**Kick-off memo: post-mounted 10/0.4 kV transformer substation with its terminal pole**

Farms at the ends of our customers' 10 kV lines need their own supply. We will build an outdoor 100 kVA substation on posts, with the pole that ends the line. Volume is 300 a year.

**Electrical**
- 10/0.4 kV, 50 Hz, taps of ±2 × 2.5%; 75 kV impulse level; top of any cooling liquid at most 60 K above the air
- Three outgoing circuits of 40, 80 and 100 A
- Takes the utility's 292 mm high-voltage fuses
- Cabinets IP34

**Site**
- −45 to +40 °C, wind 800 Pa
- Three line conductors arrive at least 7.5 m up and pull 1 kN each; one overhead feeder pulls 0.8 kN
- Cabinets and transformer at least 1.8 m above ground, clear of snow and cattle
- Equipment above its supports, without wires: at most 1.4 m wide, 1.2 m deep, 3.2 m high
- Post spacing may err by 15 mm
- The lorry's crane lifts 750 kg onto the posts

**Safety and service**
- Bare 10 kV parts outside housings at least 4.5 m above ground
- Nobody can open the high-voltage compartment until the line is visibly disconnected and the substation side earthed
- One person works every handle with at most 250 N
- A standing place at the low-voltage side for one fitter with tools, 1.5 kN

**Cost and making**
- Factory cost at most €7,000, without concrete and erection
- We are a steel fabricator and switchgear assembler that also winds transformers. There is no money for plastic or die-casting moulds. Two fitters erect each substation.

**Design reasoning**

## What the ratings and the site mean

100 kVA is 144 A at 400 V and 5.8 A at 10 kV. The cabinets and what stands beside them show the wind about 2.2 m², so 800 Pa gives 1.8 kN at a mean height of 3.3 m. The overhead feeder adds 0.8 kN at 4.6 m. Together that is 9.5 kN·m at the ground, or about 5 kN·m per post.

The line pulls 3 kN at a mean height of 8.7 m: 26 kN·m at the foot of the pole.

## Getting 10 kV in, high and isolated

| Choice | Taken | Turned down, and why |
|---|---|---|
| Cabinets | High voltage (HV) above low voltage (LV) | Side by side on one frame: roof terminals only 3.4 m up, and two 820 mm cabinets make 1,640 mm |
| Disconnector | On the pole, blades at 7.7 m | On the roof: its line side stays live just above a fitter at the fuses |
| Pole support | Concrete strut at 31° | Guy wire at that angle: lands 4.6 m toward the substation and crosses the transformer. Bare pole: its bars hold about 17 kN·m of the 26 |
| Interlock | Keys carried by hand | Rod linkage: must span 3.6 m between pole and cabinet door |
| Cooling | Finned oil tank | Plain tank: 1.7 m² for about 2,220 W, against 5.6 m² with fins |
| Panel bars | Aluminium 25 × 4 | Copper 25 × 3: 0.67 kg/m of dearer metal against 0.27 |

The LV cabinet is 260 mm deep, with its floor at 2.12 m. The transformer stands behind it. The HV cabinet starts at 3.45 m, set back over the transformer's front, and its fused bars lead down to the transformer under a hood.

## Posts that are never quite in place

Each post is 148 × 220 mm with four 12 mm bars. Two bars at 355 MPa with 150 mm between rows give 12 kN·m, against 5.

Steel channels embrace each post head. The front ones are welded to the platform; the back ones are loose. Holes of 32 mm under plate washers let each post stand 9 mm off sideways.

The base frame has folded rails 120 × 50 × 5 and rolled uprights, both in S355. A slatted deck bolts to the front of the platform, 250 mm below the LV door.

## A transformer that lifts on its own

The whole set would pass the crane's 750 kg, so the transformer sits on skids and slides in from behind as its own lift.

- Turns are 1,550 to 62, or 25:1, with 39 turns per tap step.
- The stepped core has 110 cm² gross: 231 / (4.44 × 50 × 62 × 0.0110) = 1.53 T, a little more in the steel itself.
- LV copper of 50 mm² carries 2.9 A/mm², and so does the 1.6 mm HV wire.

The conservator holds 20 litres. Oil expands about 0.07% per kelvin, so 172 litres, half filling the drum at 20 °C, grow by about 9 litres at 95 °C and shrink by about 8 at −45 °C. Both fit, but the cold level falls to about the mouth of the oil pipe, so the drum must be lengthened until oil still covers that mouth.

## Opening the HV door only when it is dead

1. Opening the knife switch frees key B.
2. Key B unlocks the disconnector's hand drive.
3. With the disconnector open, a notched disc lets the earthing shaft turn.
4. With the earthing blades shut, key A comes free and opens the HV door, whose lock keeps it until the door is home.

A limit switch trips the breakers as the knife switch's handle starts to move, so neither switch breaks the feeders' current. The drive turns a 33.7 × 4 pipe, 5.69 m long. At 250 N on a 375 mm reach the torque is 94 N·m, and the pipe twists 94,000 × 5,690 / (79,300 × 83,800) = 0.08 rad, or 4.6°. Adjustable ball links bring the blades home.

## The low-voltage panel

The switchgear, meter and relays sit on one 3 mm galvanised panel with drawn, tapped collars. Three busbars run at 40 mm pitch above the breakers, and joggled tails pass behind them. Aluminium creeps, so its bolts have conical spring washers. Clear guards are cut from sheet and bent hot, which needs no mould.

## Materials and processes at 300 a year

| Pieces | Material | Process and what it asks |
|---|---|---|
| Posts, pole, strut | Concrete, steel bars | Cast in open steel forms; loose pins form the holes |
| Cabinets, doors, hood, ducts | S235 sheet, mostly 2 mm | Laser and brake; one blank for back and sides |
| Platform, deck, pole steel | S235 | Sawn sections and laser-cut plate, welded |
| Rails, uprights, mast, insulator pins | S355 | Folded or sawn |
| Tank | S235; fin walls to be changed to S355 | Rolled ends, corrugated fin walls, welded |
| Core | Grain-oriented steel | Sheared in five widths, stacked |
| Coils | Copper | Wound on paper tubes |
| Bushings, insulators | Porcelain | Turned, glazed, fired; round shapes, 1.5 mm cement joints |
| Bars and tails | Aluminium 1350 | Sawn or laser-cut; joints brushed and greased |
| Knives, main blades and their jaws | Copper | Cut, then silver-plated |
| Switch base, tap decks | Phenolic laminate | Milled |

Bought in: breakers, current transformers, meter, relays, varistors, trapped-key locks, glands, rod ends, line grips and fasteners.

## Order of assembly

1. Set the posts; bolt on platform and deck.
2. Fit the base frame, the LV cabinet with its panel, then the HV cabinet.
3. Stack the core, lower on the coils, close the yoke, hang it under the cover, dry it, lower it into the tank and fill.
4. Slide in the transformer; connect leads and bars; fit hood, guards and doors.
5. Set the pole; fit the pole steel, strut, disconnector, drive and pipes.
6. Connect earth, line and jumpers; prove the key sequence.

## Check against the memo

| Target | Verdict |
|---|---|
| 100 kVA, ratio, taps | Ratio and taps met: 1,550 / 62 = 25 and 39 / 1,550 = 2.5%; 100 kVA to be proved by a heat run |
| 75 kV impulse | To be tested |
| Liquid rise 60 K | To be tested; estimated 55 K |
| Three circuits | Met: breakers of 40, 80 and 100 A |
| 292 mm fuses | Met: clips 325 mm apart, on the caps' middles |
| IP34 | LV cabinet to be tested; HV cabinet missed: its floor opens into the hood, which is open below and has no such rating |
| −45 to +40 °C | Missed at −45 °C until the drum is longer, then to be tested for the cold oil level; three resistors warm the meter, but common nitrile gaskets and breakers are good only to about −30 and −25 °C, so grades for −45 °C must be specified |
| Wind, feeder pull | To be tested: posts hold, uprights estimated at 170 MPa; side wind on the bare pole gives 0.8 × 0.23 × 8.42 × 3.9 = 6.0 kN·m of the 8 its bars hold that way, so the share of its steel, wires and strut must be worked out before release |
| Line at 7.5 m | Met: 8.33 m at the outer conductors |
| Line pull 1 kN | To be tested; 1,000 × 191 / 1,045 = 183 MPa in an outer insulator's pin |
| 1.8 m above ground | Met: 2.12 m, and 2.09 m under the cable glands |
| 1.4 × 1.2 × 3.2 m | Met: 1.27 × 1.12 × 2.90 m, with the overhead cable's clamp |
| Post spacing ±15 mm | Met: 18 mm over two posts |
| 750 kg lift | To be weighed; transformer estimated at 600 kg |
| Two fitters erect it | Not shown: needs a trial erection; the pole weighs 0.17 × 0.23 × 8.42 × 2,400 = 790 kg even without its buried end, so it and the strut, at about 840 kg, need a stronger crane than the lorry's |
| Bare 10 kV at 4.5 m | Met outside the hood: 4.60 m at the arrester caps; missed at the transformer's terminals, 3.23 m up, just inside the hood, which is open below: it must reach further down and be closed round their bushings, to IP34, with the 120 mm of air to live metal that 75 kV impulse asks. The model has none of the changes asked for here yet; hood, conservator drum, fin walls, gasket and breaker grades, tap lock, ladder hold, harness anchor, the deck's bolted plates and the sums for side wind on the pole hold up its release |
| HV door interlock | Met at the door by the key sequence; missed at the hood over the transformer's terminals, which is only bolted on: its fastenings must undo only from inside the HV cabinet |
| 250 N at handles | To be tested; the knife switch is the stiffest, estimated at 185 N |
| Deck 1.5 kN | Missed until two plates are thicker, then to be tested; at a front corner the upper M12 bolt takes 1,607 × 713 × 78 / 6,568 = 13.6 kN and the lower one 3.8, and the end plate 17,400 × 30 / 2,400 = 218 MPa; the usual load factor of 1.5 makes that 326, past S235's yield, so it and the cross plate it bolts to must be 20 mm thick: 17,400 × 30 / 6,667 = 78 MPa, and 17,400 × 50 / 11,333 = 77 MPa in the cross plate |
| €7,000 | Not costed: parts and hours must be priced first; served by aluminium bars, folded sheet and no moulds |

Weak spots that stay open, with the changes named:
- The fuses are 1.9 m above the deck and behind the LV cabinet's front, so changing one needs a ladder. That needs a fixed hold, and the frame a harness anchor, whose pull on the posts has to be worked out.
- The ends of the cooling fins may reach about 250 MPa locally at 0.3 bar, above S235's yield, so the fin walls must be of S355; then the first tank gets a pressure test.
- Knife switch, tap switch and disconnector must never break load; the tap switch relies on the fitter having isolated first, so it must get a trapped-key lock of its own for key A.

design.py (build123d, millimetres) builds the pieces and their assembly, and ends with product, the parts list, where each made piece names the folder of its shop programs. Its other words: bodies: what moves as one, the first standing still; joins: how the copies of a body hold; joints: a tree, each at 0 in the pose drawn; stops: copies that meet at the end of a range; loops: pins that close a linkage; followers: pushed along until they touch; order: each copy with the way it comes from, and how far; show: about six seconds of the product at work; stands: false if it is held, hung or bolted down; mounted: what a wall, door or bench holds; carries: the load of its use; yearly: how many are made in a year; spec: the ratings, loads, sizes and flows of such a product; tools: tool points with their payload; harnesses: wires and cables with their ends, holds and runs, cut to length; fills: oil, gas, sand, potting or vacuum in a vessel, not drawn. Part 1 of 7:

FILE: design.py
"""Post-mounted 10/0.4 kV, 100 kVA transformer substation with its terminal pole and disconnector."""
from collections import defaultdict
from math import asin, atan, ceil, copysign, cos, degrees, hypot, radians, sin, sqrt, tan

from build123d import *


UP, DOWN, RIGHT, LEFT, BACK, FRONT = (Vector(v) for v in ((0, 0, 1), (0, 0, -1), (1, 0, 0), (-1, 0, 0), (0, 1, 0), (0, -1, 0)))
SIDES = (-1, 1)
CUT = Mode.SUBTRACT

# Fasteners, by thread diameter
PITCH = {4: 0.7, 5: 0.8, 6: 1, 8: 1.25, 10: 1.5, 12: 1.75, 16: 2}
FLATS = {5: 8, 6: 10, 8: 13, 10: 16, 12: 18, 16: 24}
HEAD_H = {5: 3.5, 6: 4, 8: 5.3, 10: 6.4, 12: 7.5, 16: 10}
NUT_H = {5: 4.7, 6: 5.2, 8: 6.8, 10: 8.4, 12: 10.8, 16: 14.8}
LOCK_NUT_H = {5: 6.2, 6: 7, 8: 9.2, 10: 11.4}
WAVE_WASHER = 8.4, 16, 0.5
PAN_HEAD = {4: (8, 3.1), 5: (9.5, 3.7), 6: (12, 4.6)}
CLEAR = {4: 4.5, 5: 5.5, 6: 6.6, 8: 9, 10: 11, 12: 13.5, 16: 18}
FLANGE_NUT = {5: (8, 11.8), 6: (10, 14.2), 8: (13, 17.9), 10: (15, 21.8), 12: (18, 26), 16: (24, 34.5)}  # DIN 6923: flats, flange
CONE_WASHER = {8: (18, 2), 10: (23, 2.5), 12: (29, 3)}  # DIN 6796, as it is flattened: diameter, height
LARGE_WASHER = 5.3, 20, 1.5
PRESS_NUT_HOLE, PRESS_NUT_BITE, DISC_SPRING_H = 10.5, 0.08, 1.2
GROOVED_PINS = {(5, 30): 1, (6, 12): 0.5, (8, 16): 0.5, (8, 40): 1, (8, 50): 0.5, (10, 18): 0.5}  # the part of the length that is grooved
BOLT_LENGTHS = (12, 16, 20, 25, 30, 35, 40, 45, 50, 55, 60, 70, 80)
RIDGES = 0.04  # knurls and the ridges of grooved pins stand 0.2 to 0.3 over their holes, and are drawn as a plain fit this tight
CEMENT = 1.5  # the joint round porcelain, which takes up what firing leaves uneven
CEMENT_KEY = 2, 8, 17  # a groove in the porcelain's gritted end and another in its cap: depth, from, to

# Posts, platform and deck
POST_X, POST_Y, POST_W, POST_D = 350, 650, 148, 220
POST_STUD_Z = (1450, 1850)
REBAR_D, REBAR_COVER = 12, 35  # to the middle of a bar
HEAD_W, HEAD_FLANGE, HEAD_Z = 180, 70, 1410
HEAD_HOLE, PLATE_WASHER = 32, (17.5, 56, 5)  # each post may stand 9 off its place
WEB, CAP_T = 5, 8
DECK_PLATE_T = 12  # the two bolted plates that carry the deck's overhang
PLATFORM_Z, BEAM_H, BEAM_FLANGE, BEAM_X, BEAM_Y, BEAM_L = 2000, 100, 60, 430, 170, 950
POST_H = PLATFORM_Z - BEAM_H - CAP_T
TIE_PLATE_H, TIE_PLATE_T = 325, 4
TIE_PLATE_Y = POST_Y - POST_D / 2 - WEB - TIE_PLATE_T
DECK_Z, DECK_X, DECK_HALF, DECK_FRONT, SLAT, SLAT_PITCH, SLATS = 1830, 350, 400, -550, 30, 75, 6
DECK_BOLTS = [(s * 320, DECK_Z + z) for s in SIDES for z in (22, 78)]
OUTLET_W, OUTLET_H, OUTLET_D, OUTLET_Z, OUTLET_GLAND_L, OUTLET_GLAND_Z = 190, 200, 120, 1560, 25, 25
HANK_R, HANK_Z, TRAILING_AT = 190, 1490, (190, 420, 760)
OUTLET_HOLES = [(s * 107, z) for s in SIDES for z in (-70, 70)]
EARTH_ROD = 10, [(0, 0, HEAD_Z + 70), (0, 0, 1260), (370, 0, 2)], 40  # a bent rod: diameter, corners, radius
EARTH_ROD_AT = (HEAD_W + EARTH_ROD[0]) / 2, HEAD_FLANGE - 20 - POST_D / 2  # from the middle of the right post
BAND_W, BAND_T, BAND_R = 20, 0.8, 8

# Base frame
HALF = 410
RAIL_H, RAIL_FLANGE, RAIL_Y, RAIL_L = 120, 50, -50, 1060
RAIL_X, BASE_Z = HALF - RAIL_FLANGE, PLATFORM_Z + RAIL_H
RAIL_BOLT_X, RAIL_BOLT_Y = 390, (400, 930)
SEAT_BOLT_X, SKID_BOLT_X = 385, 388
RAIL_TIE_Y = (0, 280, 940)
UPRIGHT_W, UPRIGHT_FLANGE, UPRIGHT_T, UPRIGHT_BOLT_Z = 80, 50, 6, (2400, 3250)
GUSSET_BOLT_Y, GUSSET_BOLT_Z = (310, 450, 600), 3482

# Cabinets and doors
SHEET = 2
LV_D, LV_H, LV_SLOPE = 260, 1300, 4
LV_FLOOR_BOLT_Y, FRONT_BOSS_AT = (50, 200), (-265, 0, BASE_Z + 18)
HV_Z, HV_D, HV_H = 3450, 380, 1020
HV_BACK, HV_MID = LV_D + HV_D, LV_D + HV_D / 2
ROOF_T, ROOF_SLOPE, ROOF_FLAT, ROOF_EAVE = 3, 10, 130, 10
DOOR_D, DOOR_GAP, DOOR_LAP, LIP_H, DOOR_SWING, DOOR_SEAL_T = 25, 3, 27, 16, 120, 10
LV_DOOR_W, LV_DOOR_H, LV_DOOR_Z = 784, 1136, 2778
HV_DOOR_W, HV_DOOR_H, HV_DOOR_Z = 770, 454, 3875
LV_LOCKS, HV_LOCKS = {"upper lock": (345, 285, 0), "lower lock": (345, -285, 0)}, {"HV lock": (265, 180, 90)}  # on the door, and the way of the shut cam
LV_HINGES, HV_HINGES, HV_EYE = (-380, 380), (-130, 130), -190
HINGE_D, HINGE_L, HINGE_OUT, HINGE_SIDE, HINGE_PIN_D, HINGE_SEAT, EYE_T = 16, 40, 18, 9, 8, 25, 5
STAY_L, STAY_W, STAY_T, STAY_PIN_D, STAY_PIVOT, STAY_RISE = 450, 25, 6, 8, (-165, 20), 12  # the rise: from the threshold to the top of the track
TRACK_ENDS, TRACK_W, TRACK_T, TRACK_SLOT, TRACK_CATCH = (-210, 450), 50, 4, 425, (20, -40)  # from the open end of its slot
THRESHOLD, THRESHOLD_T, THRESHOLD_RISE = 35, 4, 5
LOCK_D, LOCK_BUSH_D, LOCK_BOSS_H, LOCK_KNOB_D, LOCK_WING, LOCK_SQUARE, CAM_T = 12, 18, 6, 22, (6, 10, 28), 8, 5  # the wing: thick, from, to
CAM_L, CAM_W, LOCK_TURN, LOCK_STOP_D = 55, 20, 90, 8
KEEPER_X, KEEPER_T, KEEPER_H, KEEPER_TOE, KEEPER_RAMP = 34, 6, 7, 2.5, (12, 44)  # the ramp: from, to
CAM_Z, LOCK_STOP_R = -DOOR_D - SHEET - KEEPER_H, (LOCK_BUSH_D + LOCK_STOP_D) / 2
LV_OPEN = {"upper lock": LOCK_TURN, "lower lock": LOCK_TURN, "LV door": DOOR_SWING}
KEY_LOCK_L, KEY_BARREL_D, KEY_BOLT_D, KEY_BOLT_DEEP, KEY_THROW = 56, 20, 10, 30, 16  # trapped-key locks
KEY_LOCK_SCREWS, HV_KEY_LOCK = [(s * 20, 0) for s in SIDES], (320, -100)
KEY_LOCK_W, ACCESS_LOCK_W, KEY_LOCK_D = 32, 48, KEY_BOLT_DEEP + 10
CATCH_X, CATCH_SCREWS, TONGUE_AT, TONGUE_D, TONGUE_L = (41, 62), [(54, s * 14) for s in SIDES], (16, 14), 6, 10  # from the door's lock
BOND_IN, BOND_DEEP, BOND_RISE, EARTH_STUD_FACE = 90, 30, 120, 3  # studs of a door's earth lead
LV_SIGN, HV_SIGN, SIGN_R, SIGN_RIVET_R = (0, 185), (0, -20), 100, 70
LABEL_AT, LABEL_W, LABEL_H, LABEL_RIVET_X, RIVET_HOLE = (5, 488), 105, 60, 45, 3.3
DUCT_W, DUCT_D, DUCT_BRIM = 140, 40, 24
LV_DUCT_Y, LV_DUCT_Z, LV_DUCT_L = 125, 2215, 1060
HV_DUCT_Z, HV_DUCT_L = 3520, 680
HOOD_HALF, HOOD_Z, HOOD_BACK, HOOD_SLOPE, HOOD_BOLT_X, HOOD_BOLT_Z = 358, 3220, 950, 5, (-320, -108, 108, 320), 3478
LINE_HALF, LINE_FRONT, LINE_BACK, LINE_Z, LINE_BAR, LINE_T = 600, -20, 630, 4235, 32, 3
LINE_PIN_PITCH, LINE_STRUT_X, LINE_BOLT_Y = 224, 370, (345, 555)
LINE_PIN = 14, [(0, 0, 0), (0, 0, 60), (14, 0, 115)], 28
FEEDER_GLANDS, LIGHTING_GLAND = [(-240, 210), (-30, 210), (180, 210)], (310, 210)

# High-voltage side
PHASE_X = (-215, 0, 215)
FUSE_BODY, FUSE_D, FUSE_CAP_D, FUSE_CAP_L, FUSE_CAP_T, FUSE_STANDOFF = 292, 55, 45, 33, 2, 40  # HV fuse 292
FUSE_END, FUSE_CAP_R, ELEMENT_D, ELEMENT_X, PILOT_D, WIRE_HOLE = FUSE_BODY / 2 + FUSE_CAP_L, 2, 0.6, 10, 0.6, 0.7
ELEMENT_TURNS, ELEMENT_PITCH, ELEMENT_BEND, FUSE_CORE_L, FUSE_CORE_D, FUSE_RIB = 9, 32, 1.2, 330, 19.3, 2.5
CUP_D, CUP_BORE, CUP_FLOOR, BUTTON_T = 12, 10, 2, 4
INDICATOR_SPRING = {"wire": 0.6, "outer": 9, "active_coils": 8, "free_length": 36, "fitted_length": 18}  # 4 N
CLIP_Z = [HV_DOOR_Z + s * (FUSE_BODY + FUSE_CAP_L) / 2 for s in SIDES]
SUPPORT_L, INSERT_D, INSERT_L, INSERT_GROOVE = 130, 25, 24, (22, 6)  # the groove: diameter, width
CLIP_T, CLIP_FREE = 0.8, 7  # each leg is bent so many degrees further than it sits, and presses with 19 N
BAR_W, BAR_T = 25, 4
LINK_Y, LINK_JOINT_Z = HV_BACK - SHEET - SUPPORT_L, 3290
FUSE_Y = LINK_Y - BAR_T - FUSE_STANDOFF
BUSHING_HOLE, BUSHING_CIRCLE, SHOULDER_H, RING_T = 74, 123, 22, 6  # tank hole 24/250
GASKET_T, GASKET_GAP, SEAL_T, SEAL_GAP, STEM_CAP_D, STEM_CAP_H = 5, 4, 2.5, 2, 40, 8
STEM_COLLAR_D, STEM_COLLAR_L, STEM_HUB_D, STEM_GUIDE = 44, 19, 26, (13, 15)  # the guide at the porcelain's top: bore, length
STEM_PEGS, PEG_D, PEG_H, PEG_HOLE = [(s * 16, 0) for s in SIDES], 7, 5, 8
ROOF_BUSHING, HV_BUSHING, LV_BUSHING = (-150, 230), (-85, 260), (-40, 70)  # ends of the porcelain from its seat
ROOF_SHEDS, HV_SHEDS = 4, 3
ROOF_STEM, HV_STEM, LV_STEM = (-195, 340), (-128, 310), (-85, 125)
PIN_D, PIN_L, PIN_LAP, PIN_SEAT, NECK_Z, NECK_R = 22, 220, 60, 120, 151, 36
ROOF_PINS = [(-400, 4640, -6), (0, 4705, 0), (400, 4640, 6)]  # x and z of the insulator's skirt, lean
PIN_BRACKET, PIN_BRACKET_T, PIN_BRACKET_L, PIN_BRACKET_HOLES = 40, 4, 290, [(24, 20), (24, 80)]
STIFFENER, STIFFENER_Z, RIB_L, RIB_RISE = 50, 4416, 760, 60
SPACER_L, BRIDGE_H, ANCHOR_D, LINE_WIRE_D = 16, 20, 16, 10.2
ANCHOR_HOOK = ANCHOR_D, [(0, 84, -28), (0, -10, -28), (0, 12, 42)], 28  # from where the clamp's bail bears
BAIL_D, BAIL_L, WEDGE_L, WEDGE_W, WEDGE_DROP, SPAN_HEADING = 5, 180, 110, 44, 28, 242  # the overhead cable's anchor clamp
GRIP_WIRE, GRIP_RISE, GRIP_CROTCH, GRIP_L, LINE_HEADING = 4, 7.2, 200, 300, -4  # the line's dead ends
TIE_BRIDGE = 6, [(-22, 0, 0), (-22, 0, BRIDGE_H - 3), (22, 0, BRIDGE_H - 3), (22, 0, 0)], 10
IN_GROOVE = NECK_R + 1 + LINE_WIRE_D / 2
ARRESTER_X, ARRESTER_Y, ARRESTER_Z, ARRESTER_L, ARRESTER_FLOOR = (-340, 0, 340), 745, 4290, 304, 34
ARRESTER_BOLT_DROP = (40, 80)
ARRESTER_D, ARRESTER_BORE, ARRESTER_CAP_D, ARRESTER_SOCKET, ARRESTER_RECESS = 66, 43.5, 80, 24, 56
DIAPHRAGM_T, VENT_ROOM_D, VENT_FLOOR, VENT_D, VENT_ANGLES = 0.3, 32, 17, 12, (30, 90, 150)
EARTH_BAR_END, EARTH_BAR_DROP, EARTH_BOSS_AT = -385, 35, (-380, 3560)
VARISTOR_D, VARISTOR_H, VARISTORS, ARRESTER_SPRING_L = 42, 30, 4, 30
ARRESTER_SPRING = {"wire": 4, "outer": 42, "active_coils": 3, "free_length": 40, "fitted_length": ARRESTER_SPRING_L}  # 140 N

# Transformer
TANK_Y, TANK_R, TANK_STRAIGHT, TANK_H, TANK_T = 680, 170, 580, 770, 3
SKID_H, SKID_L, SKID_BOLT_Y = 50, 360, 150
TANK_FLOOR_T, RIM_T, RIM_R, RIM_BOLT_R, COVER_T = 5, 10, 210, 192, 6
TANK_Z = BASE_Z + SKID_H + TANK_FLOOR_T
RIM_Z = TANK_Z + TANK_H
COVER_Z = RIM_Z + RIM_T + GASKET_GAP
COVER_TOP = COVER_Z + COVER_T
FIN_T, FIN_GAP, FIN_DEPTH, FIN_PITCH, FINS, FIN_RIM = 1.5, 6, 120, 45, 12, 45
FIN_WALL_Y, WALL_BAR_W, WALL_BAR_T = TANK_R - 2, 50, 6
LIFTING_HOOK_T, LIFTING_HOOK_DROP = 8, 30
DRAIN_Z, SAMPLE_Z, EARTH_BOSS_Z = 30, 130, 220
BOSS_D, BOSS_L, BOSS_SPIGOT, TAPPED_BOSS_L = 30, 16, 22, 25
DRUM_X, DRUM_Z, DRUM_D, DRUM_L, DRUM_END_T, DRUM_BRACKET_Y = 532, 3183, 250, 440, 3, 110
OIL_PIPE_X, OIL_PIPE_D, OIL_PIPE_WALL, GAUGE_PITCH, GAUGE_PAD_T, BANJO_L = 370, 25, 2.5, 127, 12, 40
OIL_LITRES = 172  # to the middle of the gauge at 20 C
FILLER_D, FILLER_L, FILLER_THREAD_L, FILLER_PITCH, PLUG_D, PLUG_PITCH = 42, 45, 16, 2, 16, 1.5
DRUM_PORTS = [(FILLER_D - 5.6, 90), (OIL_PIPE_D + 0.2, 225), (BOSS_SPIGOT + 0.5, 270)]  # diameter, angle
POCKET_AT, COVER_LUG_X, COVER_LUG_R, COVER_LUG_EYE = (300, -20), 260, 25, 30
LV_BUSHING_X, LV_BUSHING_Y, HV_BUSHING_Y, LV_HOLE = (-150, -50, 50, 150), -90, 80, 28  # tank hole 1/250
CORE_STEPS = [(120, 34), (105, 66), (85, 90), (65, 106), (40, 118)]  # sheet width, stack over it
LIMB_PITCH, WINDOW_H, LAMINATION = 262, 380, 0.3
CORE_FOOT_W, CORE_FOOT_L, CORE_FOOT_T, FOOT_PAD_T, LOCATOR_D = 50, 240, 14, 2, 20
LIMB_X = (-LIMB_PITCH, 0, LIMB_PITCH)
YOKE_H, CORE_STACK = CORE_STEPS[0][0], CORE_STEPS[-1][1]
YOKE_PITCH = WINDOW_H + YOKE_H
YOKE_Z = TANK_Z + CORE_FOOT_T + FOOT_PAD_T + YOKE_H / 2
CLAMP_TOP = YOKE_Z + YOKE_PITCH + YOKE_H / 2
CLAMP_L, CLAMP_FLANGE, CLAMP_PAD_T, CLAMP_STUD_X, HANGER_X, TIE_ROD_Y = 730, 45, 2, 342, 300, 87
COIL_RING_T, COIL_COLLAR_H, BARRIER_T, BATTENS = 20, 20, 3, 6
COIL_H = WINDOW_H - 2 * COIL_RING_T
COIL_TOP = CLAMP_TOP - YOKE_H - COIL_RING_T
COIL_BORE, LV_COIL_D, HV_TUBE_BORE, HV_COIL_D = 129, (135, 169), 186, (194, 242)  # the bore is 2 clear of the limb's corners
COIL_WEDGE_D = 8.9
LV_WINDING = {"turns": 62, "wire": [10, 2.5], "strands": 2, "cover": "paper", "volts": 231, "amps": 144}  # Yyn0, 3.73 V a turn
HV_WINDING = {"turns": 1628, "wire": 1.6, "cover": "enamel", "volts": 6064, "amps": 5.8}  # 1550 turns at the middle tap, 39 a step
RISER_W, RISER_T, RISER_X, PHASE_RISER, STAR_RISER = 20, 3, 16, (120, 110), (136, 60)  # a riser's reach from the limb, and its height
LEAD_BOARD_T, LEAD_HOLE_D, LEAD_HOLE_Y, TAP_LEAD_X, TAP_LEAD_Y = 10, 18, 132, (-170, -92, 170), (25, 0, -25)
CLEAT_HOLES = [(-225, -STAR_RISER[0] - RISER_T)] + [(x - RISER_X, -PHASE_RISER[0]) for x in LIMB_X]  # over the star bar and the phase risers
TAP_X, TAP_STEP, TAP_R, TAP_DECK_D, TAP_DECK_T, TAP_DECK_PITCH = -350, 36, 32, 96, 6, 34
TAP_ROD_R, TAP_ROD_ANGLES, TAP_HEAD, TAP_BRIDGE_T, TAP_SHAFT_D, TAP_SQUARE = 37, (135, 180, 225), 3, 2, 16, 10
DIAL_H, DIAL_PIN_R, TAP_CARRIER_T, TAP_HANDLE_H, TAP_STOP_R, PIN_LIFT = 36, 36, 10, 20, 28, 28
TAP_GROOVE, TAP_BORE, TAP_BOLT_L = (12, 10, 13.4), 14.5, 110  # the O-ring's groove: diameter, from, to
TAP_HUB_D, TAP_HEEL_W, TAP_HEEL_ROOT, TAP_HEEL_SLOPE, TAP_CARRIER_BORE = 22, 8, 15, 20, 58
TAP_SPRING = {"wire": 2, "outer": 21, "active_coils": 2.5, "free_length": 22, "fitted_length": 12}  # 80 N, of which 18 on each contact

# Low-voltage panel
PANEL_Y, PANEL_T, PANEL_W, PANEL_H, PANEL_SPIGOT = 235, 3, 710, 1060, 12
PANEL_CROP, PANEL_COLLAR, PANEL_WINDOW = 6, {5: 2, 6: 2.5}, (360, 60, 10, 3070)  # the window for the leads: wide, high, corner, z
PANEL_BOLTS = [(s * 335, LV_DOOR_Z + z) for s in SIDES for z in (-470, 510)]
LEAD_Z, LEAD_D, FEEDER_D = 3075, 15.4, 27
SWITCH_X, SWITCH_Z, SWITCH_PITCH, SWITCH_BASE_T, SWITCH_SWING = 28, 2870, 100, 20, 65
SWITCH_POLES = [SWITCH_X + k * SWITCH_PITCH for k in (-1, 0, 1)]
SWITCH_SCREWS = [(s * 145, -s * 45) for s in SIDES]
HANDLE_SWITCH_AT, HANDLE_SWITCH_W, HANDLE_SWITCH_H, HANDLE_SWITCH_SCREWS = (-136, 2), 22, 45, [(0, s * 24) for s in SIDES]  # on the switch's base
SWITCH_KEY_LOCK, HANDLE_HORN = (-8, 2810), (90, 52, 45, 20)  # the horn: radius, start, sweep, width
CONTACT_Z, CONTACT_FOOT_X, CONTACT_SCREW_Z, TERMINAL_Z, PIVOT_H, CONTACT_H = 50, 24, (42, 57), 90, 30, 44
KNIFE_T, CARRIER_T, CARRIER_BOLTS, CROSSBAR_AT, CONTACT_LEAD_IN = 3, 3.5, (40, 65), (52, 36), (5, 1)
GRIP_EDGE = (90, 194), (42, 52)  # of the handle, from the pivot: it lands on the guard when the switch is open
KNIFE_SPRING = {"wire": 1.5, "outer": 9.5, "active_coils": 3, "free_length": 14.5, "fitted_length": 11}  # 100 N
DROPPER_X = [x - CONTACT_FOOT_X for x in SWITCH_POLES]
BAR_H, BUS_H = SWITCH_BASE_T + BAR_T, 46  # undersides of droppers and busbars over the panel
BUS_Z, BUS_ENDS, NEUTRAL_Z = (2590, 2550, 2510), (-315, 255), 2264
JOGGLE_SLOPE, JOGGLE_LAND = 60, 17  # the land: from the upper bend to the middle of the busbar
BUS_FUSE_W, BUS_FUSE_H, BUS_FUSE_CAP_D = 24, 20, 20
CT_PLACES = [(x, 2730) for x in DROPPER_X] + [(x, 2670) for x in DROPPER_X[::2]]
CT_W, CT_WAY_H, CT_SCREWS = 64, 46, [(s * 40, 0) for s in SIDES]
BREAKER_X, BREAKER_AMPS = [x for x, y in FEEDER_GLANDS], (100, 40, 80)
BREAKER_Z, BREAKER_W, BREAKER_H, BREAKER_D, BREAKER_PITCH, BREAKER_TERMINAL, TOGGLE_TRAVEL = 2385, 105, 160, 70, 35, 68, 16
BREAKER_SCREWS = [(s * 17.5, s * 45) for s in SIDES]
NEUTRAL_FIXING_X, FEEDER_LUG_X, NEUTRAL_SCREW_X = (-325, 300), (-185, 30, 245), range(52, 153, 20)
NEUTRAL_BOLT_X = (*NEUTRAL_FIXING_X, *FEEDER_LUG_X, LV_BUSHING_X[0])
SENSOR_Z, SENSOR_H, SENSOR_REACH = 2222, 16, 33
PHOTO_CELL_AT, PHOTO_CELL_D, PHOTO_CELL_L = (-HALF, 200, 3335), 16, 16
METER_AT, METER_FOOT, METER_BLOCK_X, METER_SCREWS = (272, 3120), 135, (-48, -16, 16, 48), [(0, 150), (-60, -150), (60, -150)]
HEATER_L, HEATER_PLACES, HEATER_SCREWS = 66, [(285, 2895 - 35 * k) for k in range(3)], [(s * 42, 0) for s in SIDES]
LAMP_D, LAMP_AT, LAMP_SCREWS = 78, (285, 2745), [(0, s * 48) for s in SIDES]
DIN_H, DIN_PITCH, MODULE_W, MODULE_H, WAY_PITCH, WAY_H = 7.5, 25, 18, 90, 9, 20  # a way is one terminal of a device
MODULAR = {"Earth fault relay": (2, 3), "Thermal relay": (2, 4), "Lighting contactor": (2, 4), "Photo relay": (2, 3), "Service socket": (3, 3),
           "Live block": (2, 3), "Neutral block": (2, 3), "Control fuse": (1.5, 2), "Control switch": (1, 2), "Screw fuse": (1.5, 2),
           "LV arrester": (1, 2), "Trip timer": (1, 2), "Trip fuse": (1.5, 2), "Lighting terminals": (2, 3)}  # modules wide, ways above and below
DIN_ROWS = [  # rail, its slots, its middle, the gap between devices, the devices from the left
    ("Long DIN rail", 16, (-114, 3205), 4,
     [*["Earth fault relay"] * 3, "Thermal relay", "Lighting contactor", "Photo relay", "Service socket", "Live block", "Neutral block", "Trip timer"]),
    ("DIN rail", 5, (-283, 2960), 5, ["Control fuse", "Trip fuse", *["Control switch"] * 3]),
    ("DIN rail", 5, (-283, 2790), 0, [*["Screw fuse"] * 3, *["LV arrester"] * 3]),
    ("Short DIN rail", 2, (285, 2430), 0, ["Lighting terminals"])]
BUS_GUARD, BUS_GUARD_H = (-356, 322, 2188, 2682), 72  # its flat: x from, x to, z from, z to
BUS_GUARD_POSTS, BUS_SKIRT_Z = [(-340, 2355), (-300, 2630), (250, 2355), (285, 2630)], 2290
SWITCH_GUARD, SWITCH_GUARD_H = (-168, 184, 2680, 3098), 170
SWITCH_GUARD_POSTS = [(x, z) for x in (-130, 172) for z in (2700, 3020)] + [(SWITCH_X, 2700)]  # the fifth takes the blow of the handle
SKIRT_GAP, LOOM_GAP, WIRE_NOTCH = 8, 28, (11, 40)  # from the panel to a guard's skirt; where the loom passes under it; a notch's width and height
GUARD_T, DOOR_SWITCH_X, DOOR_SWITCH_L, DOOR_SWITCH_TIE, PLUNGER_TRAVEL = 4, 130, 58, 125, 4
TRUNK_H, BRANCH_H, LOOM_X, TIE_SLOTS = 10, 6, -197, (8, 4, 6)  # a tie's two slots: long, wide, off the middle
LOOM_WAYS = [  # the loom's height over the panel, then its corners: x, z and any other height; each way begins on one before it
    [TRUNK_H, (LOOM_X, 3125), (LOOM_X, 2590), (-176, 2550), (-176, 2482)],
    [BRANCH_H, (LOOM_X, 3125), (-320, 3125)],
    [BRANCH_H, (LOOM_X, 3125, TRUNK_H), (DOOR_SWITCH_X, 3125), (DOOR_SWITCH_X, 3285), (-300, 3285), (-350, 3335, 35)],
    *[[TRUNK_H, (LOOM_X, z), (-345, z)] for z in (3042, 2875)],
    [TRUNK_H, (LOOM_X, 2700), (-352, 2700), (-352, 2670), (-352, 2620, 45), (-352, 2525, 45)],
    [TRUNK_H, (LOOM_X, 2628), (212, 2628), (212, 2945), (330, 2945)],
    *[[TRUNK_H, (x + 52, 2628), (x + 55, 2655, 14), (x + 55, 2680, 14), (x + 50, 2730, 18)] for x in DROPPER_X],
    [BRANCH_H, (212, 2665), (310, 2665), (310, 2620, 24), (310, 2510, 24)],
    [BRANCH_H, (-176, 2482, TRUNK_H), (87, 2482), (87, 2330)],
    [BRANCH_H, (-176, 2482), (-322, 2482), (-322, 2385)],
    [BRANCH_H, (-115, 2482), (-115, 2235), (-115, 2180, -16)],
    *[[-16, (-115, 2180), (x, 2180)] for x in FEEDER_LUG_X[::2]]]
LEVEL_TIES = [(x, z) for z, row in {3285: (-270, -147, -50, 102), 3125: (-228, -70, 102), 2665: (270,), 2628: (-115, 30, 125), 2482: (-290, 0)}.items() for x in row]
UPRIGHT_TIES = [(x, z) for x, row in {LOOM_X: (3085, 2960, 2790, 2665), DOOR_SWITCH_X: (3205,), 212: (2705, 2785), -176: (2525,), -115: (2415, 2310), 87: (2435,), -322: (2445,)}.items() for z in row]
PEN_TIES = [(-155, 2740), (-155, 2385)]

# Pole, strut and line fittings
POLE_Y, POLE_H, POLE_W, POLE_FOOT_D, POLE_TOP_D = 3860, 8420, 170, 280, 180  # POLE_Y: the face toward the substation
STRUT_LEAN, STRUT_Z, STRUT_BAR_L = 31, 7590, 8800
STRUT_STUDS = [(-90, 30), (125, -15), (-90, -100)]  # y and z from where the strut meets the pole
STRUT_PLATE_EDGE = 35
NUMBER_PLATE_AT = (1270, -1890)
U_BOLT_D, U_BOLT_X, U_BOLT_L = 16, POLE_W / 2 + 17, (245, 305)
CROSSARM_Z, CROSSARM_L, CROSSARM_PIN_X, MAST, MAST_L, MAST_PIN_OUT = 8070, 1440, 700, 60, 1170, 45
HEAD_ANGLE_T, MAST_PAD, MAST_PAD_Z = 10, 80, POLE_H - 60
LINE_PULL, CABLE_PULL = 1000, 800  # newtons on a slack span under ice and wind
POLE_ANGLE, POLE_ANGLE_T, U_BOLT_RISE = 70, 6, 40
ARM_Z, ARM_X, ARM_FRONT, ARM, ARM_BOLT_X = 7400, 200, 2760, 50, 172
BRACE_Z, BRACE_TOP_Y, BRACE = 6570, 2900, 30
DOWN_ROD_D = 8

# Disconnector
POLE_PITCH = 380
POLE_X = (-POLE_PITCH, 0, POLE_PITCH)
CROSS_TUBE, CROSS_TUBE_T, CROSS_TUBE_Y = 50, 3, (2830, 3170)
BED_W, BED_H, BED_T, BED_Y, BED_L = 80, 40, 4, 2640, 570
BED_TOP = ARM_Z + CROSS_TUBE + BED_H
FIXED_Y, TURNING_Y, THROW = 2730, 3020, 90
BUSH_RISE, BUSH_L, SPINDLE_D, LEVER_T, BUSH_D = 8, 46, 20, 10, 25
COLUMN_Z, COLUMN_H, COLUMN_CAP_D, COLUMN_CAP_H, COLUMN_CAP_FLOOR, COLUMN_BOLT = BED_TOP + BUSH_RISE + LEVER_T, 210, 80, 40, 14, 26
COLUMN_D, COLUMN_BOLTS = 64, [(0, s * COLUMN_BOLT) for s in SIDES]
BLADE_Z, BLADE_W, BLADE_T, BLADE_L, BLADE_TAIL = COLUMN_Z + COLUMN_H, 30, 6, 190, 40
SWIVEL_D, SWIVEL_H, SWIVEL_SPIGOT, SWIVEL_JOURNAL, SWIVEL_TAB = 25, 12, 12, 14, (52, 32)
BRAID_Y = -80, 30  # where the braid is brazed to the blade, and to the terminal
JAW_T, FINGER_T, FINGER_HEEL, FINGER_BOLT_Y, JUMPER_BOLT_Y = 5, 4, 44, (56, 80), -65
BLADE_TIP, FINGER_LIFT = TURNING_Y - FIXED_Y - BLADE_L, (BLADE_T - JAW_T) / 2  # the blade is thicker than the jaw, and so bears the fingers' springs
JAW_Z = BLADE_Z + FINGER_LIFT
LEAD_IN_W, LEAD_IN_T, LEAD_IN_L = 5, 1.5, 35
FINGER_SPRING = {"wire": 1.6, "outer": 11, "active_coils": 4, "free_length": 16, "fitted_length": 12}  # 70 N
EARTH_JAW_T, EARTH_JAW_FREE = 2, 0.5  # each leg is bent so many degrees further than it sits: 55 N on the blade
TIE_ARM, DRIVE_ARM, TIE_BAR_T = 120, 80, 5
EARTH_Y, EARTH_Z, EARTH_BLADE_X, EARTH_BLADE_T, EARTH_LEVER_X = 2665, BED_TOP - 21, 95, 5, -80
EARTH_BLADE_L = BLADE_Z - EARTH_Z - 18
BALL_D, BALL_W, ROD_END_L = 19, 14, 43
MAIN_LINK_L, EARTH_LINK_L, EARTH_LINK_D, LINK_THREAD_L = 180, 630, 14, 35
HOOK_REACH, HOOK_DROP, HOOK_RISE = 400, 100, 190
INSULATOR_HOOK = PIN_D, [(-30, 0, 0), (70, 0, 0), (HOOK_REACH, 0, -HOOK_DROP), (HOOK_REACH, 0, HOOK_RISE - HOOK_DROP)], 40
HOOKS = [(-POLE_PITCH - 10, 225), (0, 270), (POLE_PITCH + 10, 315)]  # x of the root, heading

# Hand drive
PIPE_LEAN, PIPE_D, PIPE_WALL, PIPE_PITCH, PIPE_START, PIPE_L = 4, 33.7, 4, 90, 60, 5690
DRIVE_Y, DRIVE_Z, DRIVE_H, DRIVE_HALF, DRIVE_T, DRIVE_CLAMP_Z = 3660, 1770, 170, 70, 6, 1615
SHAFT_D, HUB_D, HUB_L, DISC_R, DISC_T, DISC_PIN_R, END_PLAY = 25, 40, 36, 55, 6, 40, 0.3
PLATE_PLAY, STOP_D = 0.8, 12  # the play is that over rolled plate, laminate and folds
STOP_R = 30  # the stop's slot lies inside the track of the key bolts
STOP_ANGLE, LOCK_ANGLE, PIN_FREE, PIN_HEAD_H, PIN_WAIST, HANDLE_ANGLES = 170, 315, 20, 15, (9, 4, 11), (180, -60)
PIN_TIP = [(0, -26), (3, -26), (4, -24), (4, 0)]
PIN_COLLAR_D, PIN_COLLAR_H, PIN_STEM_D, PIN_STEM_H, PIN_GRIP, SHACKLE_HOLE = 20, 6, 16, 50, (11, 36, 45), 9
HANDLE_PIVOT, HANDLE_L, HANDLE_T, HANDLE_STOP_R, HANDLE_GROOVE = 85, 290, 12, 21, 7
DRIVE_KEY_LOCK = (DRIVE_HALF, PIPE_PITCH + 6, -45)  # its bolt finds the earthing disc's hollow only while the earth blades are shut
MAIN_KEY_LOCK = (DRIVE_HALF, -6, -45)  # its bolt stands in the main disc's hollow until the key of the open knife switch draws it
UNLOADED = {**LV_OPEN, "knife switch": SWITCH_SWING, "switch key": KEY_THROW}
ISOLATED = {"main key": KEY_THROW, "disconnector pin": PIN_FREE, "disconnector": THROW}
EARTHED = {**ISOLATED, "earthing pin": PIN_FREE, "earthing": THROW}


# Features that many pieces share. Each works on the BuildPart that is open.

def polar(r, angle):
    return r * cos(radians(angle)), r * sin(radians(angle))


def both(half):
    return -half, half


def block(x, y, z, mode=Mode.ADD):
    with Locations((min(x), min(y), min(z))):
        Box(abs(x[1] - x[0]), abs(y[1] - y[0]), abs(z[1] - z[0]), align=Align.MIN, mode=mode)


def boss(d, span, spots=((0, 0),), axis="Z", mode=Mode.ADD):
    """Cylinders along an axis; spots are the two other coordinates, in the order x, y, z."""
    middle = sum(span) / 2
    centres = [{"X": (middle, u, v), "Y": (u, middle, v), "Z": (u, v, middle)}[axis] for u, v in spots]
    with Locations(*centres):
        Cylinder(d / 2, abs(span[1] - span[0]), rotation={"X": (0, 90, 0), "Y": (90, 0, 0), "Z": (0, 0, 0)}[axis], mode=mode)


def drill(d, spots=((0, 0),), axis="Z", span=both(10000)):
    boss(d, span, spots, axis, CUT)


def pad(sketch, span, axis="Z", mode=Mode.ADD):
    """Extrudes a sketch along an axis; its coordinates are the two others, in the order x, y, z."""
    plane, way = {"X": (Plane.YZ, RIGHT), "Y": (Plane.XZ, BACK), "Z": (Plane.XY, UP)}[axis]
    extrude(Pos(way * min(span)) * plane.location * sketch, abs(span[1] - span[0]), dir=way, mode=mode)


def outline(points, corner=0):
    with BuildSketch() as sketch:
        with BuildLine():
            Polyline(*points, close=True)
        make_face()
        if corner:
            fillet(sketch.vertices(), corner)
    return sketch.sketch


def rectangle(x, y, corner=0):
    return outline([(x[0], y[0]), (x[1], y[0]), (x[1], y[1]), (x[0], y[1])], corner)


def slot(a, b, width):
    with BuildSketch() as sketch:
        SlotCenterPoint((Vector(a) + Vector(b)) / 2, b, width)
    return sketch.sketch


def arc_slot(r, start, sweep_angle, width):
    with BuildSketch() as sketch:
        with BuildLine(mode=Mode.PRIVATE):
            middle = CenterArc((0, 0), r, start, sweep_angle)
        SlotArc(middle, width)
    return sketch.sketch


def sector(r, start, end):
    with BuildSketch() as sketch:
        with BuildLine():
            CenterArc((0, 0), r, start, end - start)
            Polyline(polar(r, end), (0, 0), polar(r, start))
        make_face()
    return sketch.sketch


def hexagon(flats):
    return outline([polar(flats / 2 / cos(radians(30)), 60 * k) for k in range(6)])


def strip(points, t, r=None):
    """Section of bent sheet: the middle line, the thickness and the inside radius."""
    with BuildSketch() as sketch:
        with BuildLine():
            FilletPolyline(*points, radius=(r or t) + t / 2)
        trace(line_width=t)
    return sketch.sketch


def flange(a, b, height, way=UP, t=SHEET):
    """Folds a flange from the edge a to b of a sheet that lies on z = 0; it stands to the right of the edge."""
    along = Vector(b) - Vector(a)
    out = along.normalized().cross(UP)
    section = strip([(-t, t / 2), (1.5 * t, t / 2), (1.5 * t, height)], t)
    extrude(Plane(a, out, out.cross(way)).location * section, along.length, dir=along.normalized())


def turned(points, rounded=(), radius=2.5, mode=Mode.ADD):
    """Revolves (r, z) points about z; the run of rounded points follows them and has its corners blended."""
    with BuildSketch(Plane.XZ) as sketch:
        with BuildLine():
            Polyline(*points, close=not rounded)
            if rounded:
                FilletPolyline(points[-1], *rounded, points[0], radius=radius)
        make_face()
    revolve(sketch.sketch, Axis.Z, mode=mode)


def blind_hole(d, mouth, floor):
    """Along z; it ends in the drill's point."""
    point = floor + copysign(d / 2 / tan(radians(59)), floor - mouth)
    turned([(0, mouth), (d / 2, mouth), (d / 2, floor), (0, point)], mode=CUT)


def groove(d, low, high):
    turned([(d / 2, low), (2 * d, low), (2 * d, high), (d / 2, high)], mode=CUT)


def sheds(core, rim, first, pitch, count):
    return [p for k in range(count) for z in [first + k * pitch] for p in ((core, z + 2), (rim, z), (rim, z + 7), (core, z + 0.7 * pitch))]


def keyed_column(d, length, rim, first, pitch, count):
    """The flank of a porcelain body with sheds, and a groove for the cement at each end."""
    deep, low, high = CEMENT_KEY
    end = [(d / 2, 0), (d / 2, low), (d / 2 - deep, (low + high) / 2), (d / 2, high)]
    return [*end, *sheds(d / 2, rim, first, pitch, count), *[(r, length - z) for r, z in end[::-1]]]


def cement_socket(d, floor, rim):
    deep, low, high = CEMENT_KEY
    drill(d + 2 * CEMENT, span=(floor, rim))
    drill(d + 2 * (CEMENT + deep), span=(floor + low, floor + high))


def ring(outer, bore, span):
    boss(outer, span)
    drill(bore)


def channel(w, h, t, length):
    """Along z, its back on y = 0 and its flanges toward +y."""
    pad(outline([(-w / 2, 0), (w / 2, 0), (w / 2, h), (w / 2 - t, h), (w / 2 - t, t), (t - w / 2, t), (t - w / 2, h), (-w / 2, h)]), (0, length))


def angle_bar(w, h, t, length):
    """Along z, its heel on the axis."""
    pad(outline([(0, 0), (w, 0), (w, t), (t, t), (t, h), (0, h)]), (0, length))


def folded_channel(w, h, t, length):
    """It lies as a rolled one does."""
    x = (w - t) / 2
    pad(strip([(-x, h), (-x, t / 2), (x, t / 2), (x, h)], t, t + 1), (0, length))


def square_tube(w, t, span):
    pad(rectangle(both(w / 2), both(w / 2), 2 * t), span)
    pad(rectangle(both(w / 2 - t), both(w / 2 - t), t), span, mode=CUT)


def bent_rod(d, points, radius, bore=0):
    with BuildLine() as path:
        FilletPolyline(*points, radius=radius)
    with BuildSketch(Plane(points[0], z_dir=Vector(points[1]) - Vector(points[0]))) as section:
        Circle(d / 2)
        if bore:
            Circle(bore / 2, mode=CUT)
    sweep(section.sketch, path.wire())


def mirrored(shape):
    with BuildPart() as part:
        add(shape)
        mirror(about=Plane.YZ, mode=Mode.REPLACE)
    return part.part


def at(origin, z=UP, x=None):
    """A place: where a piece's origin lies, and the ways of its z and x axes."""
    z = Vector(z).normalized()
    x = Vector(x) if x is not None else RIGHT if abs(z.X) < 0.9 else BACK
    return Plane(origin, x - z * x.dot(z), z).location


def spot(place, x=0, y=0, z=0):
    return (place * Pos(x, y, z)).position


def heading(place, way=UP):
    return spot(place, *way) - place.position


# Standard parts

def make_bolt(d, length):
    with BuildPart() as part:
        pad(hexagon(FLATS[d]), (0, HEAD_H[d]))
        boss(d, (-length, 0))
    return part.part


def make_screw(d, length):
    across, high = PAN_HEAD[d]
    with BuildPart() as part:
        boss(across, (0, high))
        fillet(part.edges().sort_by(Axis.Z)[-1], high / 2)
        boss(d, (-length, 0))
        block(both(d / 2), both(0.5), (high / 2, high), CUT)
        block(both(0.5), both(d / 2), (high / 2, high), CUT)
    return part.part


def make_nut(d):
    with BuildPart() as part:
        pad(hexagon(FLATS[d]), (0, NUT_H[d]))
        drill(d)
    return part.part


def make_lock_nut(d):
    with BuildPart() as part:
        add(make_nut(d))
        ring(0.9 * FLATS[d], d, (0, LOCK_NUT_H[d]))
    return part.part


def make_flange_nut(d):
    flats, brim = FLANGE_NUT[d]
    with BuildPart() as part:  # its serrated face cuts the paint, and so bonds what it joins
        pad(hexagon(flats), (0, d))
        ring(brim, d, (0, d / 5))
    return part.part


def make_flange_bolt(d, length):
    with BuildPart() as part:
        add(make_flange_nut(d))
        boss(d, (-length, d))
    return part.part


def make_press_nut():
    with BuildPart() as part:
        boss(12.7, (0, 5.5))
        ring(PRESS_NUT_HOLE + PRESS_NUT_BITE, 8, (-2.2, 0))
    return part.part


def flat_ring(bore, outer, t):
    with BuildPart() as part:
        ring(outer, bore, (0, t))
    return part.part


def make_contact_bolt(length):
    across, high = CONE_WASHER[8]
    with BuildPart() as part:  # its captive conical washer keeps the pressure on a bar that creeps
        with Locations((0, 0, high)):
            add(make_bolt(8, length))
        boss(across, (0, high))
    return part.part


def make_contact_nut(d):
    across, high = CONE_WASHER[d]
    with BuildPart() as part:
        ring(across, CLEAR[d], (0, high))
        with Locations((0, 0, high)):
            add(make_nut(d))
    return part.part


def make_spring_nut(d):
    with BuildPart() as part:  # a contact spring is seated on its flange
        add(make_lock_nut(d))
        ring(FLANGE_NUT[d][1], d, (0, d / 5))
    return part.part


def make_disc_spring():
    with BuildPart() as part:  # as the nut presses it, from 1.55 high: 1500 N
        ring(20, 10.2, (0, DISC_SPRING_H))
    return part.part


def make_earth_stud():
    with BuildPart() as part:
        boss(14, (0, EARTH_STUD_FACE))
        boss(6, (0, 14))
    return part.part


def make_large_washer():
    return flat_ring(*LARGE_WASHER)


def make_plate_washer():
    return flat_ring(*PLATE_WASHER)


def make_wave_washer():
    return flat_ring(*WAVE_WASHER)


def make_stud(d, length):
    with BuildPart() as part:
        boss(d, (-length, 0))
    return part.part


def make_grooved_pin(d, length):
    with BuildPart() as part:
        boss(d, (0, length))
        boss(d + RIDGES, (0, GROOVED_PINS[d, length] * length))
        ends = part.edges().filter_by(GeomType.CIRCLE).sort_by(Axis.Z)
        chamfer([ends[0], ends[-1]], 0.6)
    return part.part


def make_headed_pin():
    with BuildPart() as part:
        boss(14, (0, 5))
        fillet(part.edges().sort_by(Axis.Z)[-1], 4)
        boss(STAY_PIN_D, (-STAY_RISE, 0))
        boss(STAY_PIN_D + RIDGES, (-STAY_RISE, STAY_T - STAY_RISE))
    return part.part


def make_rivet(d, grip):
    with BuildPart() as part:
        boss(d, (-grip, 0))
        boss(1.75 * d, (0, 0.6 * d))
        boss(1.75 * d, (-grip - 0.6 * d, -grip))
        rims = part.edges().sort_by(Axis.Z)
        fillet([rims[0], rims[-1]], 0.58 * d)
    return part.part


# Posts, platform and deck

def post_bars():
    return [(s * (POST_W / 2 - REBAR_COVER), k * (POST_D / 2 - REBAR_COVER)) for s in SIDES for k in SIDES]


def rebar(length):
    with BuildPart() as part:
        boss(REBAR_D, (0, length))
    return part.part


def make_post_bar():
    return rebar(POST_H - REBAR_COVER)


def make_post():
    # Drawn from the ground up, without its buried length and the wire round its bars
    with BuildPart() as part:
        block(both(POST_W / 2), both(POST_D / 2), (0, POST_H))
        chamfer(part.edges().filter_by(Axis.Z), 10)
        drill(CLEAR[16], [(0, z) for z in POST_STUD_Z], "Y")
        drill(REBAR_D, post_bars(), span=(0, POST_H - REBAR_COVER))
    return part.part


def make_sill():
    with BuildPart() as part:
        block(both(470), both(130), (0, 40))
        chamfer(part.edges().group_by(Axis.Z)[-1], 10)
    return part.part


def head_channel(hole):
    with BuildPart() as part:
        channel(HEAD_W, HEAD_FLANGE, WEB, POST_H - HEAD_Z)
        drill(hole, [(0, z - HEAD_Z) for z in POST_STUD_Z], "Y")
    return part.part


def make_head_channel():
    return head_channel(HEAD_HOLE)


def make_back_channel():
    return head_channel(CLEAR[16])


def make_post_cap():
    with BuildPart() as part:
        pad(rectangle(both(HEAD_W / 2 + 7), both(POST_D / 2 + 12), 4), (0, CAP_T))
    return part.part


def make_left_beam():
    with BuildPart() as part:
        channel(BEAM_H, BEAM_FLANGE, WEB, BEAM_L)
        pad(outline([(-BEAM_H / 2, BEAM_L), (BEAM_H / 2, BEAM_L), (BEAM_H / 2, BEAM_L - BEAM_H)]), (0, BEAM_FLANGE), "Y", CUT)
        drill(CLEAR[12], [(BEAM_X - RAIL_BOLT_X, y - BEAM_Y) for y in RAIL_BOLT_Y], "X", (0, BEAM_H))
    return part.part


def make_right_beam():
    return mirrored(make_left_beam())


def make_beam_tie():
    with BuildPart() as part:
        angle_bar(50, 50, WEB, 2 * (BEAM_X - WEB))
    return part.part


def make_cross_plate():
    with BuildPart() as part:
        pad(rectangle(both(BEAM_X + WEB), (0, PLATFORM_Z - DECK_Z), 3), (0, DECK_PLATE_T))
        pad(outline([(-285, 0), (-250, 70), (250, 70), (285, 0)]), (0, DECK_PLATE_T), mode=CUT)
        drill(CLEAR[12], [(x, z - DECK_Z) for x, z in DECK_BOLTS])
    return part.part


def make_beam_gusset():
    with BuildPart() as part:
        pad(outline([(0, 10), (25, 10), (90, 60), (90, 160), (0, 160)], 3), (0, WEB))
    return part.part


def make_tie_plate():
    with BuildPart() as part:
        pad(rectangle(both(POST_X + POST_W / 2), (0, TIE_PLATE_H), 4), (0, TIE_PLATE_T))
        drill(HEAD_HOLE, [(s * POST_X, POST_STUD_Z[0] - HEAD_Z) for s in SIDES])
        drill(CLEAR[6], [(x, OUTLET_Z - HEAD_Z + z) for x, z in OUTLET_HOLES])
    return part.part


def make_earth_strip():
    with BuildPart() as part:
        block(both(25), (0, 4), (0, HEAD_Z + 80))
    return part.part


def make_earth_rod():
    with BuildPart() as part:
        bent_rod(*EARTH_ROD)
    return part.part


def band_corners():
    x, y, over_rod = (POST_W + BAND_T) / 2, (POST_D + BAND_T) / 2, (EARTH_ROD_AT[0] + EARTH_ROD[0] / 2 + BAND_T, EARTH_ROD_AT[1] - 1)
    return [(0.25, y), (x, y), over_rod, (x, -y), (-x, -y), (-x, y), (-0.25, y)]


def make_earth_rod_band():
    with BuildPart() as part:
        pad(strip(band_corners(), BAND_T, BAND_R), both(BAND_W / 2))
    return part.part


def make_outlet_box():
    with BuildPart() as part:
        pad(rectangle(both(OUTLET_W / 2 + 24), both(OUTLET_H / 2 - 15), 6), (0, 3))
        pad(rectangle(both(OUTLET_W / 2), both(OUTLET_H / 2), 10), (0, OUTLET_D))
        pad(rectangle(both(OUTLET_W / 2 - 12), both(OUTLET_H / 2 - 12), 6), (OUTLET_D - 12, OUTLET_D), mode=CUT)
        boss(70, (OUTLET_D - 12, OUTLET_D + 8), [(s * 40, -15) for s in SIDES])
        boss(30, both(OUTLET_H / 2 + OUTLET_GLAND_L), [(0, OUTLET_GLAND_Z)], "Y")
        drill(CLEAR[6], OUTLET_HOLES)
    return part.part


def make_trailing_socket():
    with BuildPart() as part:
        turned([(0, -90), (0, 0)], [(9, 0), (12, -20), (32, -36), (32, -90)], 4)
        drill(38, span=(-90, -72))
        drill(5, [(s * 9.5, 0) for s in SIDES], span=(-90, -52))
    return part.part


def make_deck_beam():
    with BuildPart() as part:
        channel(BEAM_H, DECK_HALF - DECK_X, WEB, BEAM_Y - 2 * DECK_PLATE_T - DECK_FRONT)
    return part.part


def make_deck_end_plate():
    with BuildPart() as part:
        pad(rectangle(both(56), both(BEAM_H / 2), 3), (0, DECK_PLATE_T))
        drill(CLEAR[12], [(x - DECK_X, z - DECK_Z - BEAM_H / 2) for x, z in DECK_BOLTS if x > 0])
    return part.part


def make_deck_slat():
    with BuildPart() as part:
        channel(50, SLAT, 3, 2 * DECK_HALF)
    return part.part


def make_deck_edge():
    with BuildPart() as part:
        angle_bar(70, 50, WEB, 2 * DECK_HALF)
    return part.part


def make_ladder_pin():
    with BuildPart() as part:
        boss(16, (0, 150))
    return part.part


def make_deck_lug():
    with BuildPart() as part:
        pad(outline([(-150, 0), (130, 0), (130, 35), (40, 35), (40, 80), (-40, 80), (-40, 35), (-150, 35)], 4), both(WEB / 2))
        drill(20, [(0, 55)])
    return part.part


# Base frame

def make_right_rail():
    top, bottom = (0, RAIL_H), (-RAIL_H, 0)
    with BuildPart() as part:
        folded_channel(RAIL_H, RAIL_FLANGE, WEB, RAIL_L)
        drill(CLEAR[12], [(RAIL_BOLT_X - RAIL_X, y - RAIL_Y) for y in RAIL_BOLT_Y], "X", bottom)
        drill(CLEAR[10], [(SEAT_BOLT_X - RAIL_X, y - RAIL_Y) for y in LV_FLOOR_BOLT_Y], "X", top)
        for s in SIDES:  # slots under the transformer
            along = TANK_Y + s * SKID_BOLT_Y - RAIL_Y
            pad(slot((SKID_BOLT_X - RAIL_X, along - 15), (SKID_BOLT_X - RAIL_X, along + 15), CLEAR[12]), top, "X", CUT)
        drill(25, [(-10, 150)], "Y")
    return part.part


def make_left_rail():
    return mirrored(make_right_rail())


def make_rail_tie():
    with BuildPart() as part:
        angle_bar(60, 60, WEB, 2 * RAIL_X)
    return part.part


def make_left_upright():
    with BuildPart() as part:
        channel(UPRIGHT_W, UPRIGHT_FLANGE, UPRIGHT_T, HV_Z - BASE_Z)
        drill(CLEAR[10], [(HALF - SEAT_BOLT_X, z - BASE_Z) for z in UPRIGHT_BOLT_Z], "X", (0, UPRIGHT_W))
    return part.part


def make_right_upright():
    return mirrored(make_left_upright())

def make_lifting_gusset():
    with BuildPart() as part:
        pad(outline([(10, -150), (100, -150), (210, 0), (HV_D + 25, 0), (HV_D - 10, 60), (10, 60)], 4), (0, WEB))
        drill(40, [(115, -48)])
        drill(CLEAR[10], [(y - LV_D, GUSSET_BOLT_Z - HV_Z) for y in GUSSET_BOLT_Y])
    return part.part


def make_foot_gusset():
    with BuildPart() as part:
        pad(outline([(0, 0), (110, 0), (110, 20), (20, 120), (0, 120)]), (0, UPRIGHT_T))
    return part.part


# Cabinets, doors and hood

def duct_holes(y, z, length):
    return [(y + s * (DUCT_W / 2 + DUCT_BRIM - 10), z + h) for s in SIDES for h in (50, length - 50)]


def roof_height(x):
    """Underside of the roof above the HV cabinet's foot."""
    return HV_H - max(abs(x) - ROOF_FLAT, 0) * tan(radians(ROOF_SLOPE))


def gable():
    with BuildSketch() as sketch:
        add(outline([(-HALF, 0), (HALF, 0), *[(x, roof_height(x)) for x in (HALF, ROOF_FLAT, -ROOF_FLAT, -HALF)]]))
        fillet(sketch.vertices().group_by(Axis.Y)[-1], ROOF_T)
    return sketch.sketch


def roof_seat(x):
    """On top of the roof, square to it, on the line that runs down to the upper fuse clip at x."""
    lean = ROOF_SLOPE * ((x > 0) - (x < 0))
    reach = (HV_Z + roof_height(x) - CLIP_Z[1]) * cos(radians(lean)) + ROOF_T
    return Pos(x, HV_MID, CLIP_Z[1]) * Rot(0, lean, 0) * Pos(0, 0, reach)


def roof_insulator(x, z, lean):
    return Pos(x, LV_D - SPACER_L - PIN_BRACKET_T - PIN_D / 2, z) * Rot(0, lean, 0)


def roof_bracket(x, z, lean):
    heel = PIN_BRACKET_T + PIN_D / 2
    return roof_insulator(x, z, lean) * at((heel, heel, PIN_SEAT - PIN_L + PIN_LAP - PIN_BRACKET_L), UP, LEFT)


def bracket_bolts(pin):
    """Under the heads of the lower and the upper bolt."""
    return [spot(roof_bracket(*pin), x, PIN_BRACKET_T, z) for x, z in PIN_BRACKET_HOLES]


def stiffened(bolt):
    """The stiffener or its pad lies under this bolt's nut."""
    return bolt.Z > STIFFENER_Z - STIFFENER


def wrapper(half, front, back):
    x, y = half - SHEET / 2, back - SHEET / 2
    return strip([(-x, front), (-x, y), (x, y), (x, front)], SHEET)


def doorway(door_w, door_h, middle):
    x, y = door_w / 2 - DOOR_LAP + SHEET, door_h / 2 - DOOR_LAP + SHEET
    pad(rectangle(both(x), (middle - y, middle + y), 2 * SHEET), (0, SHEET), mode=CUT)
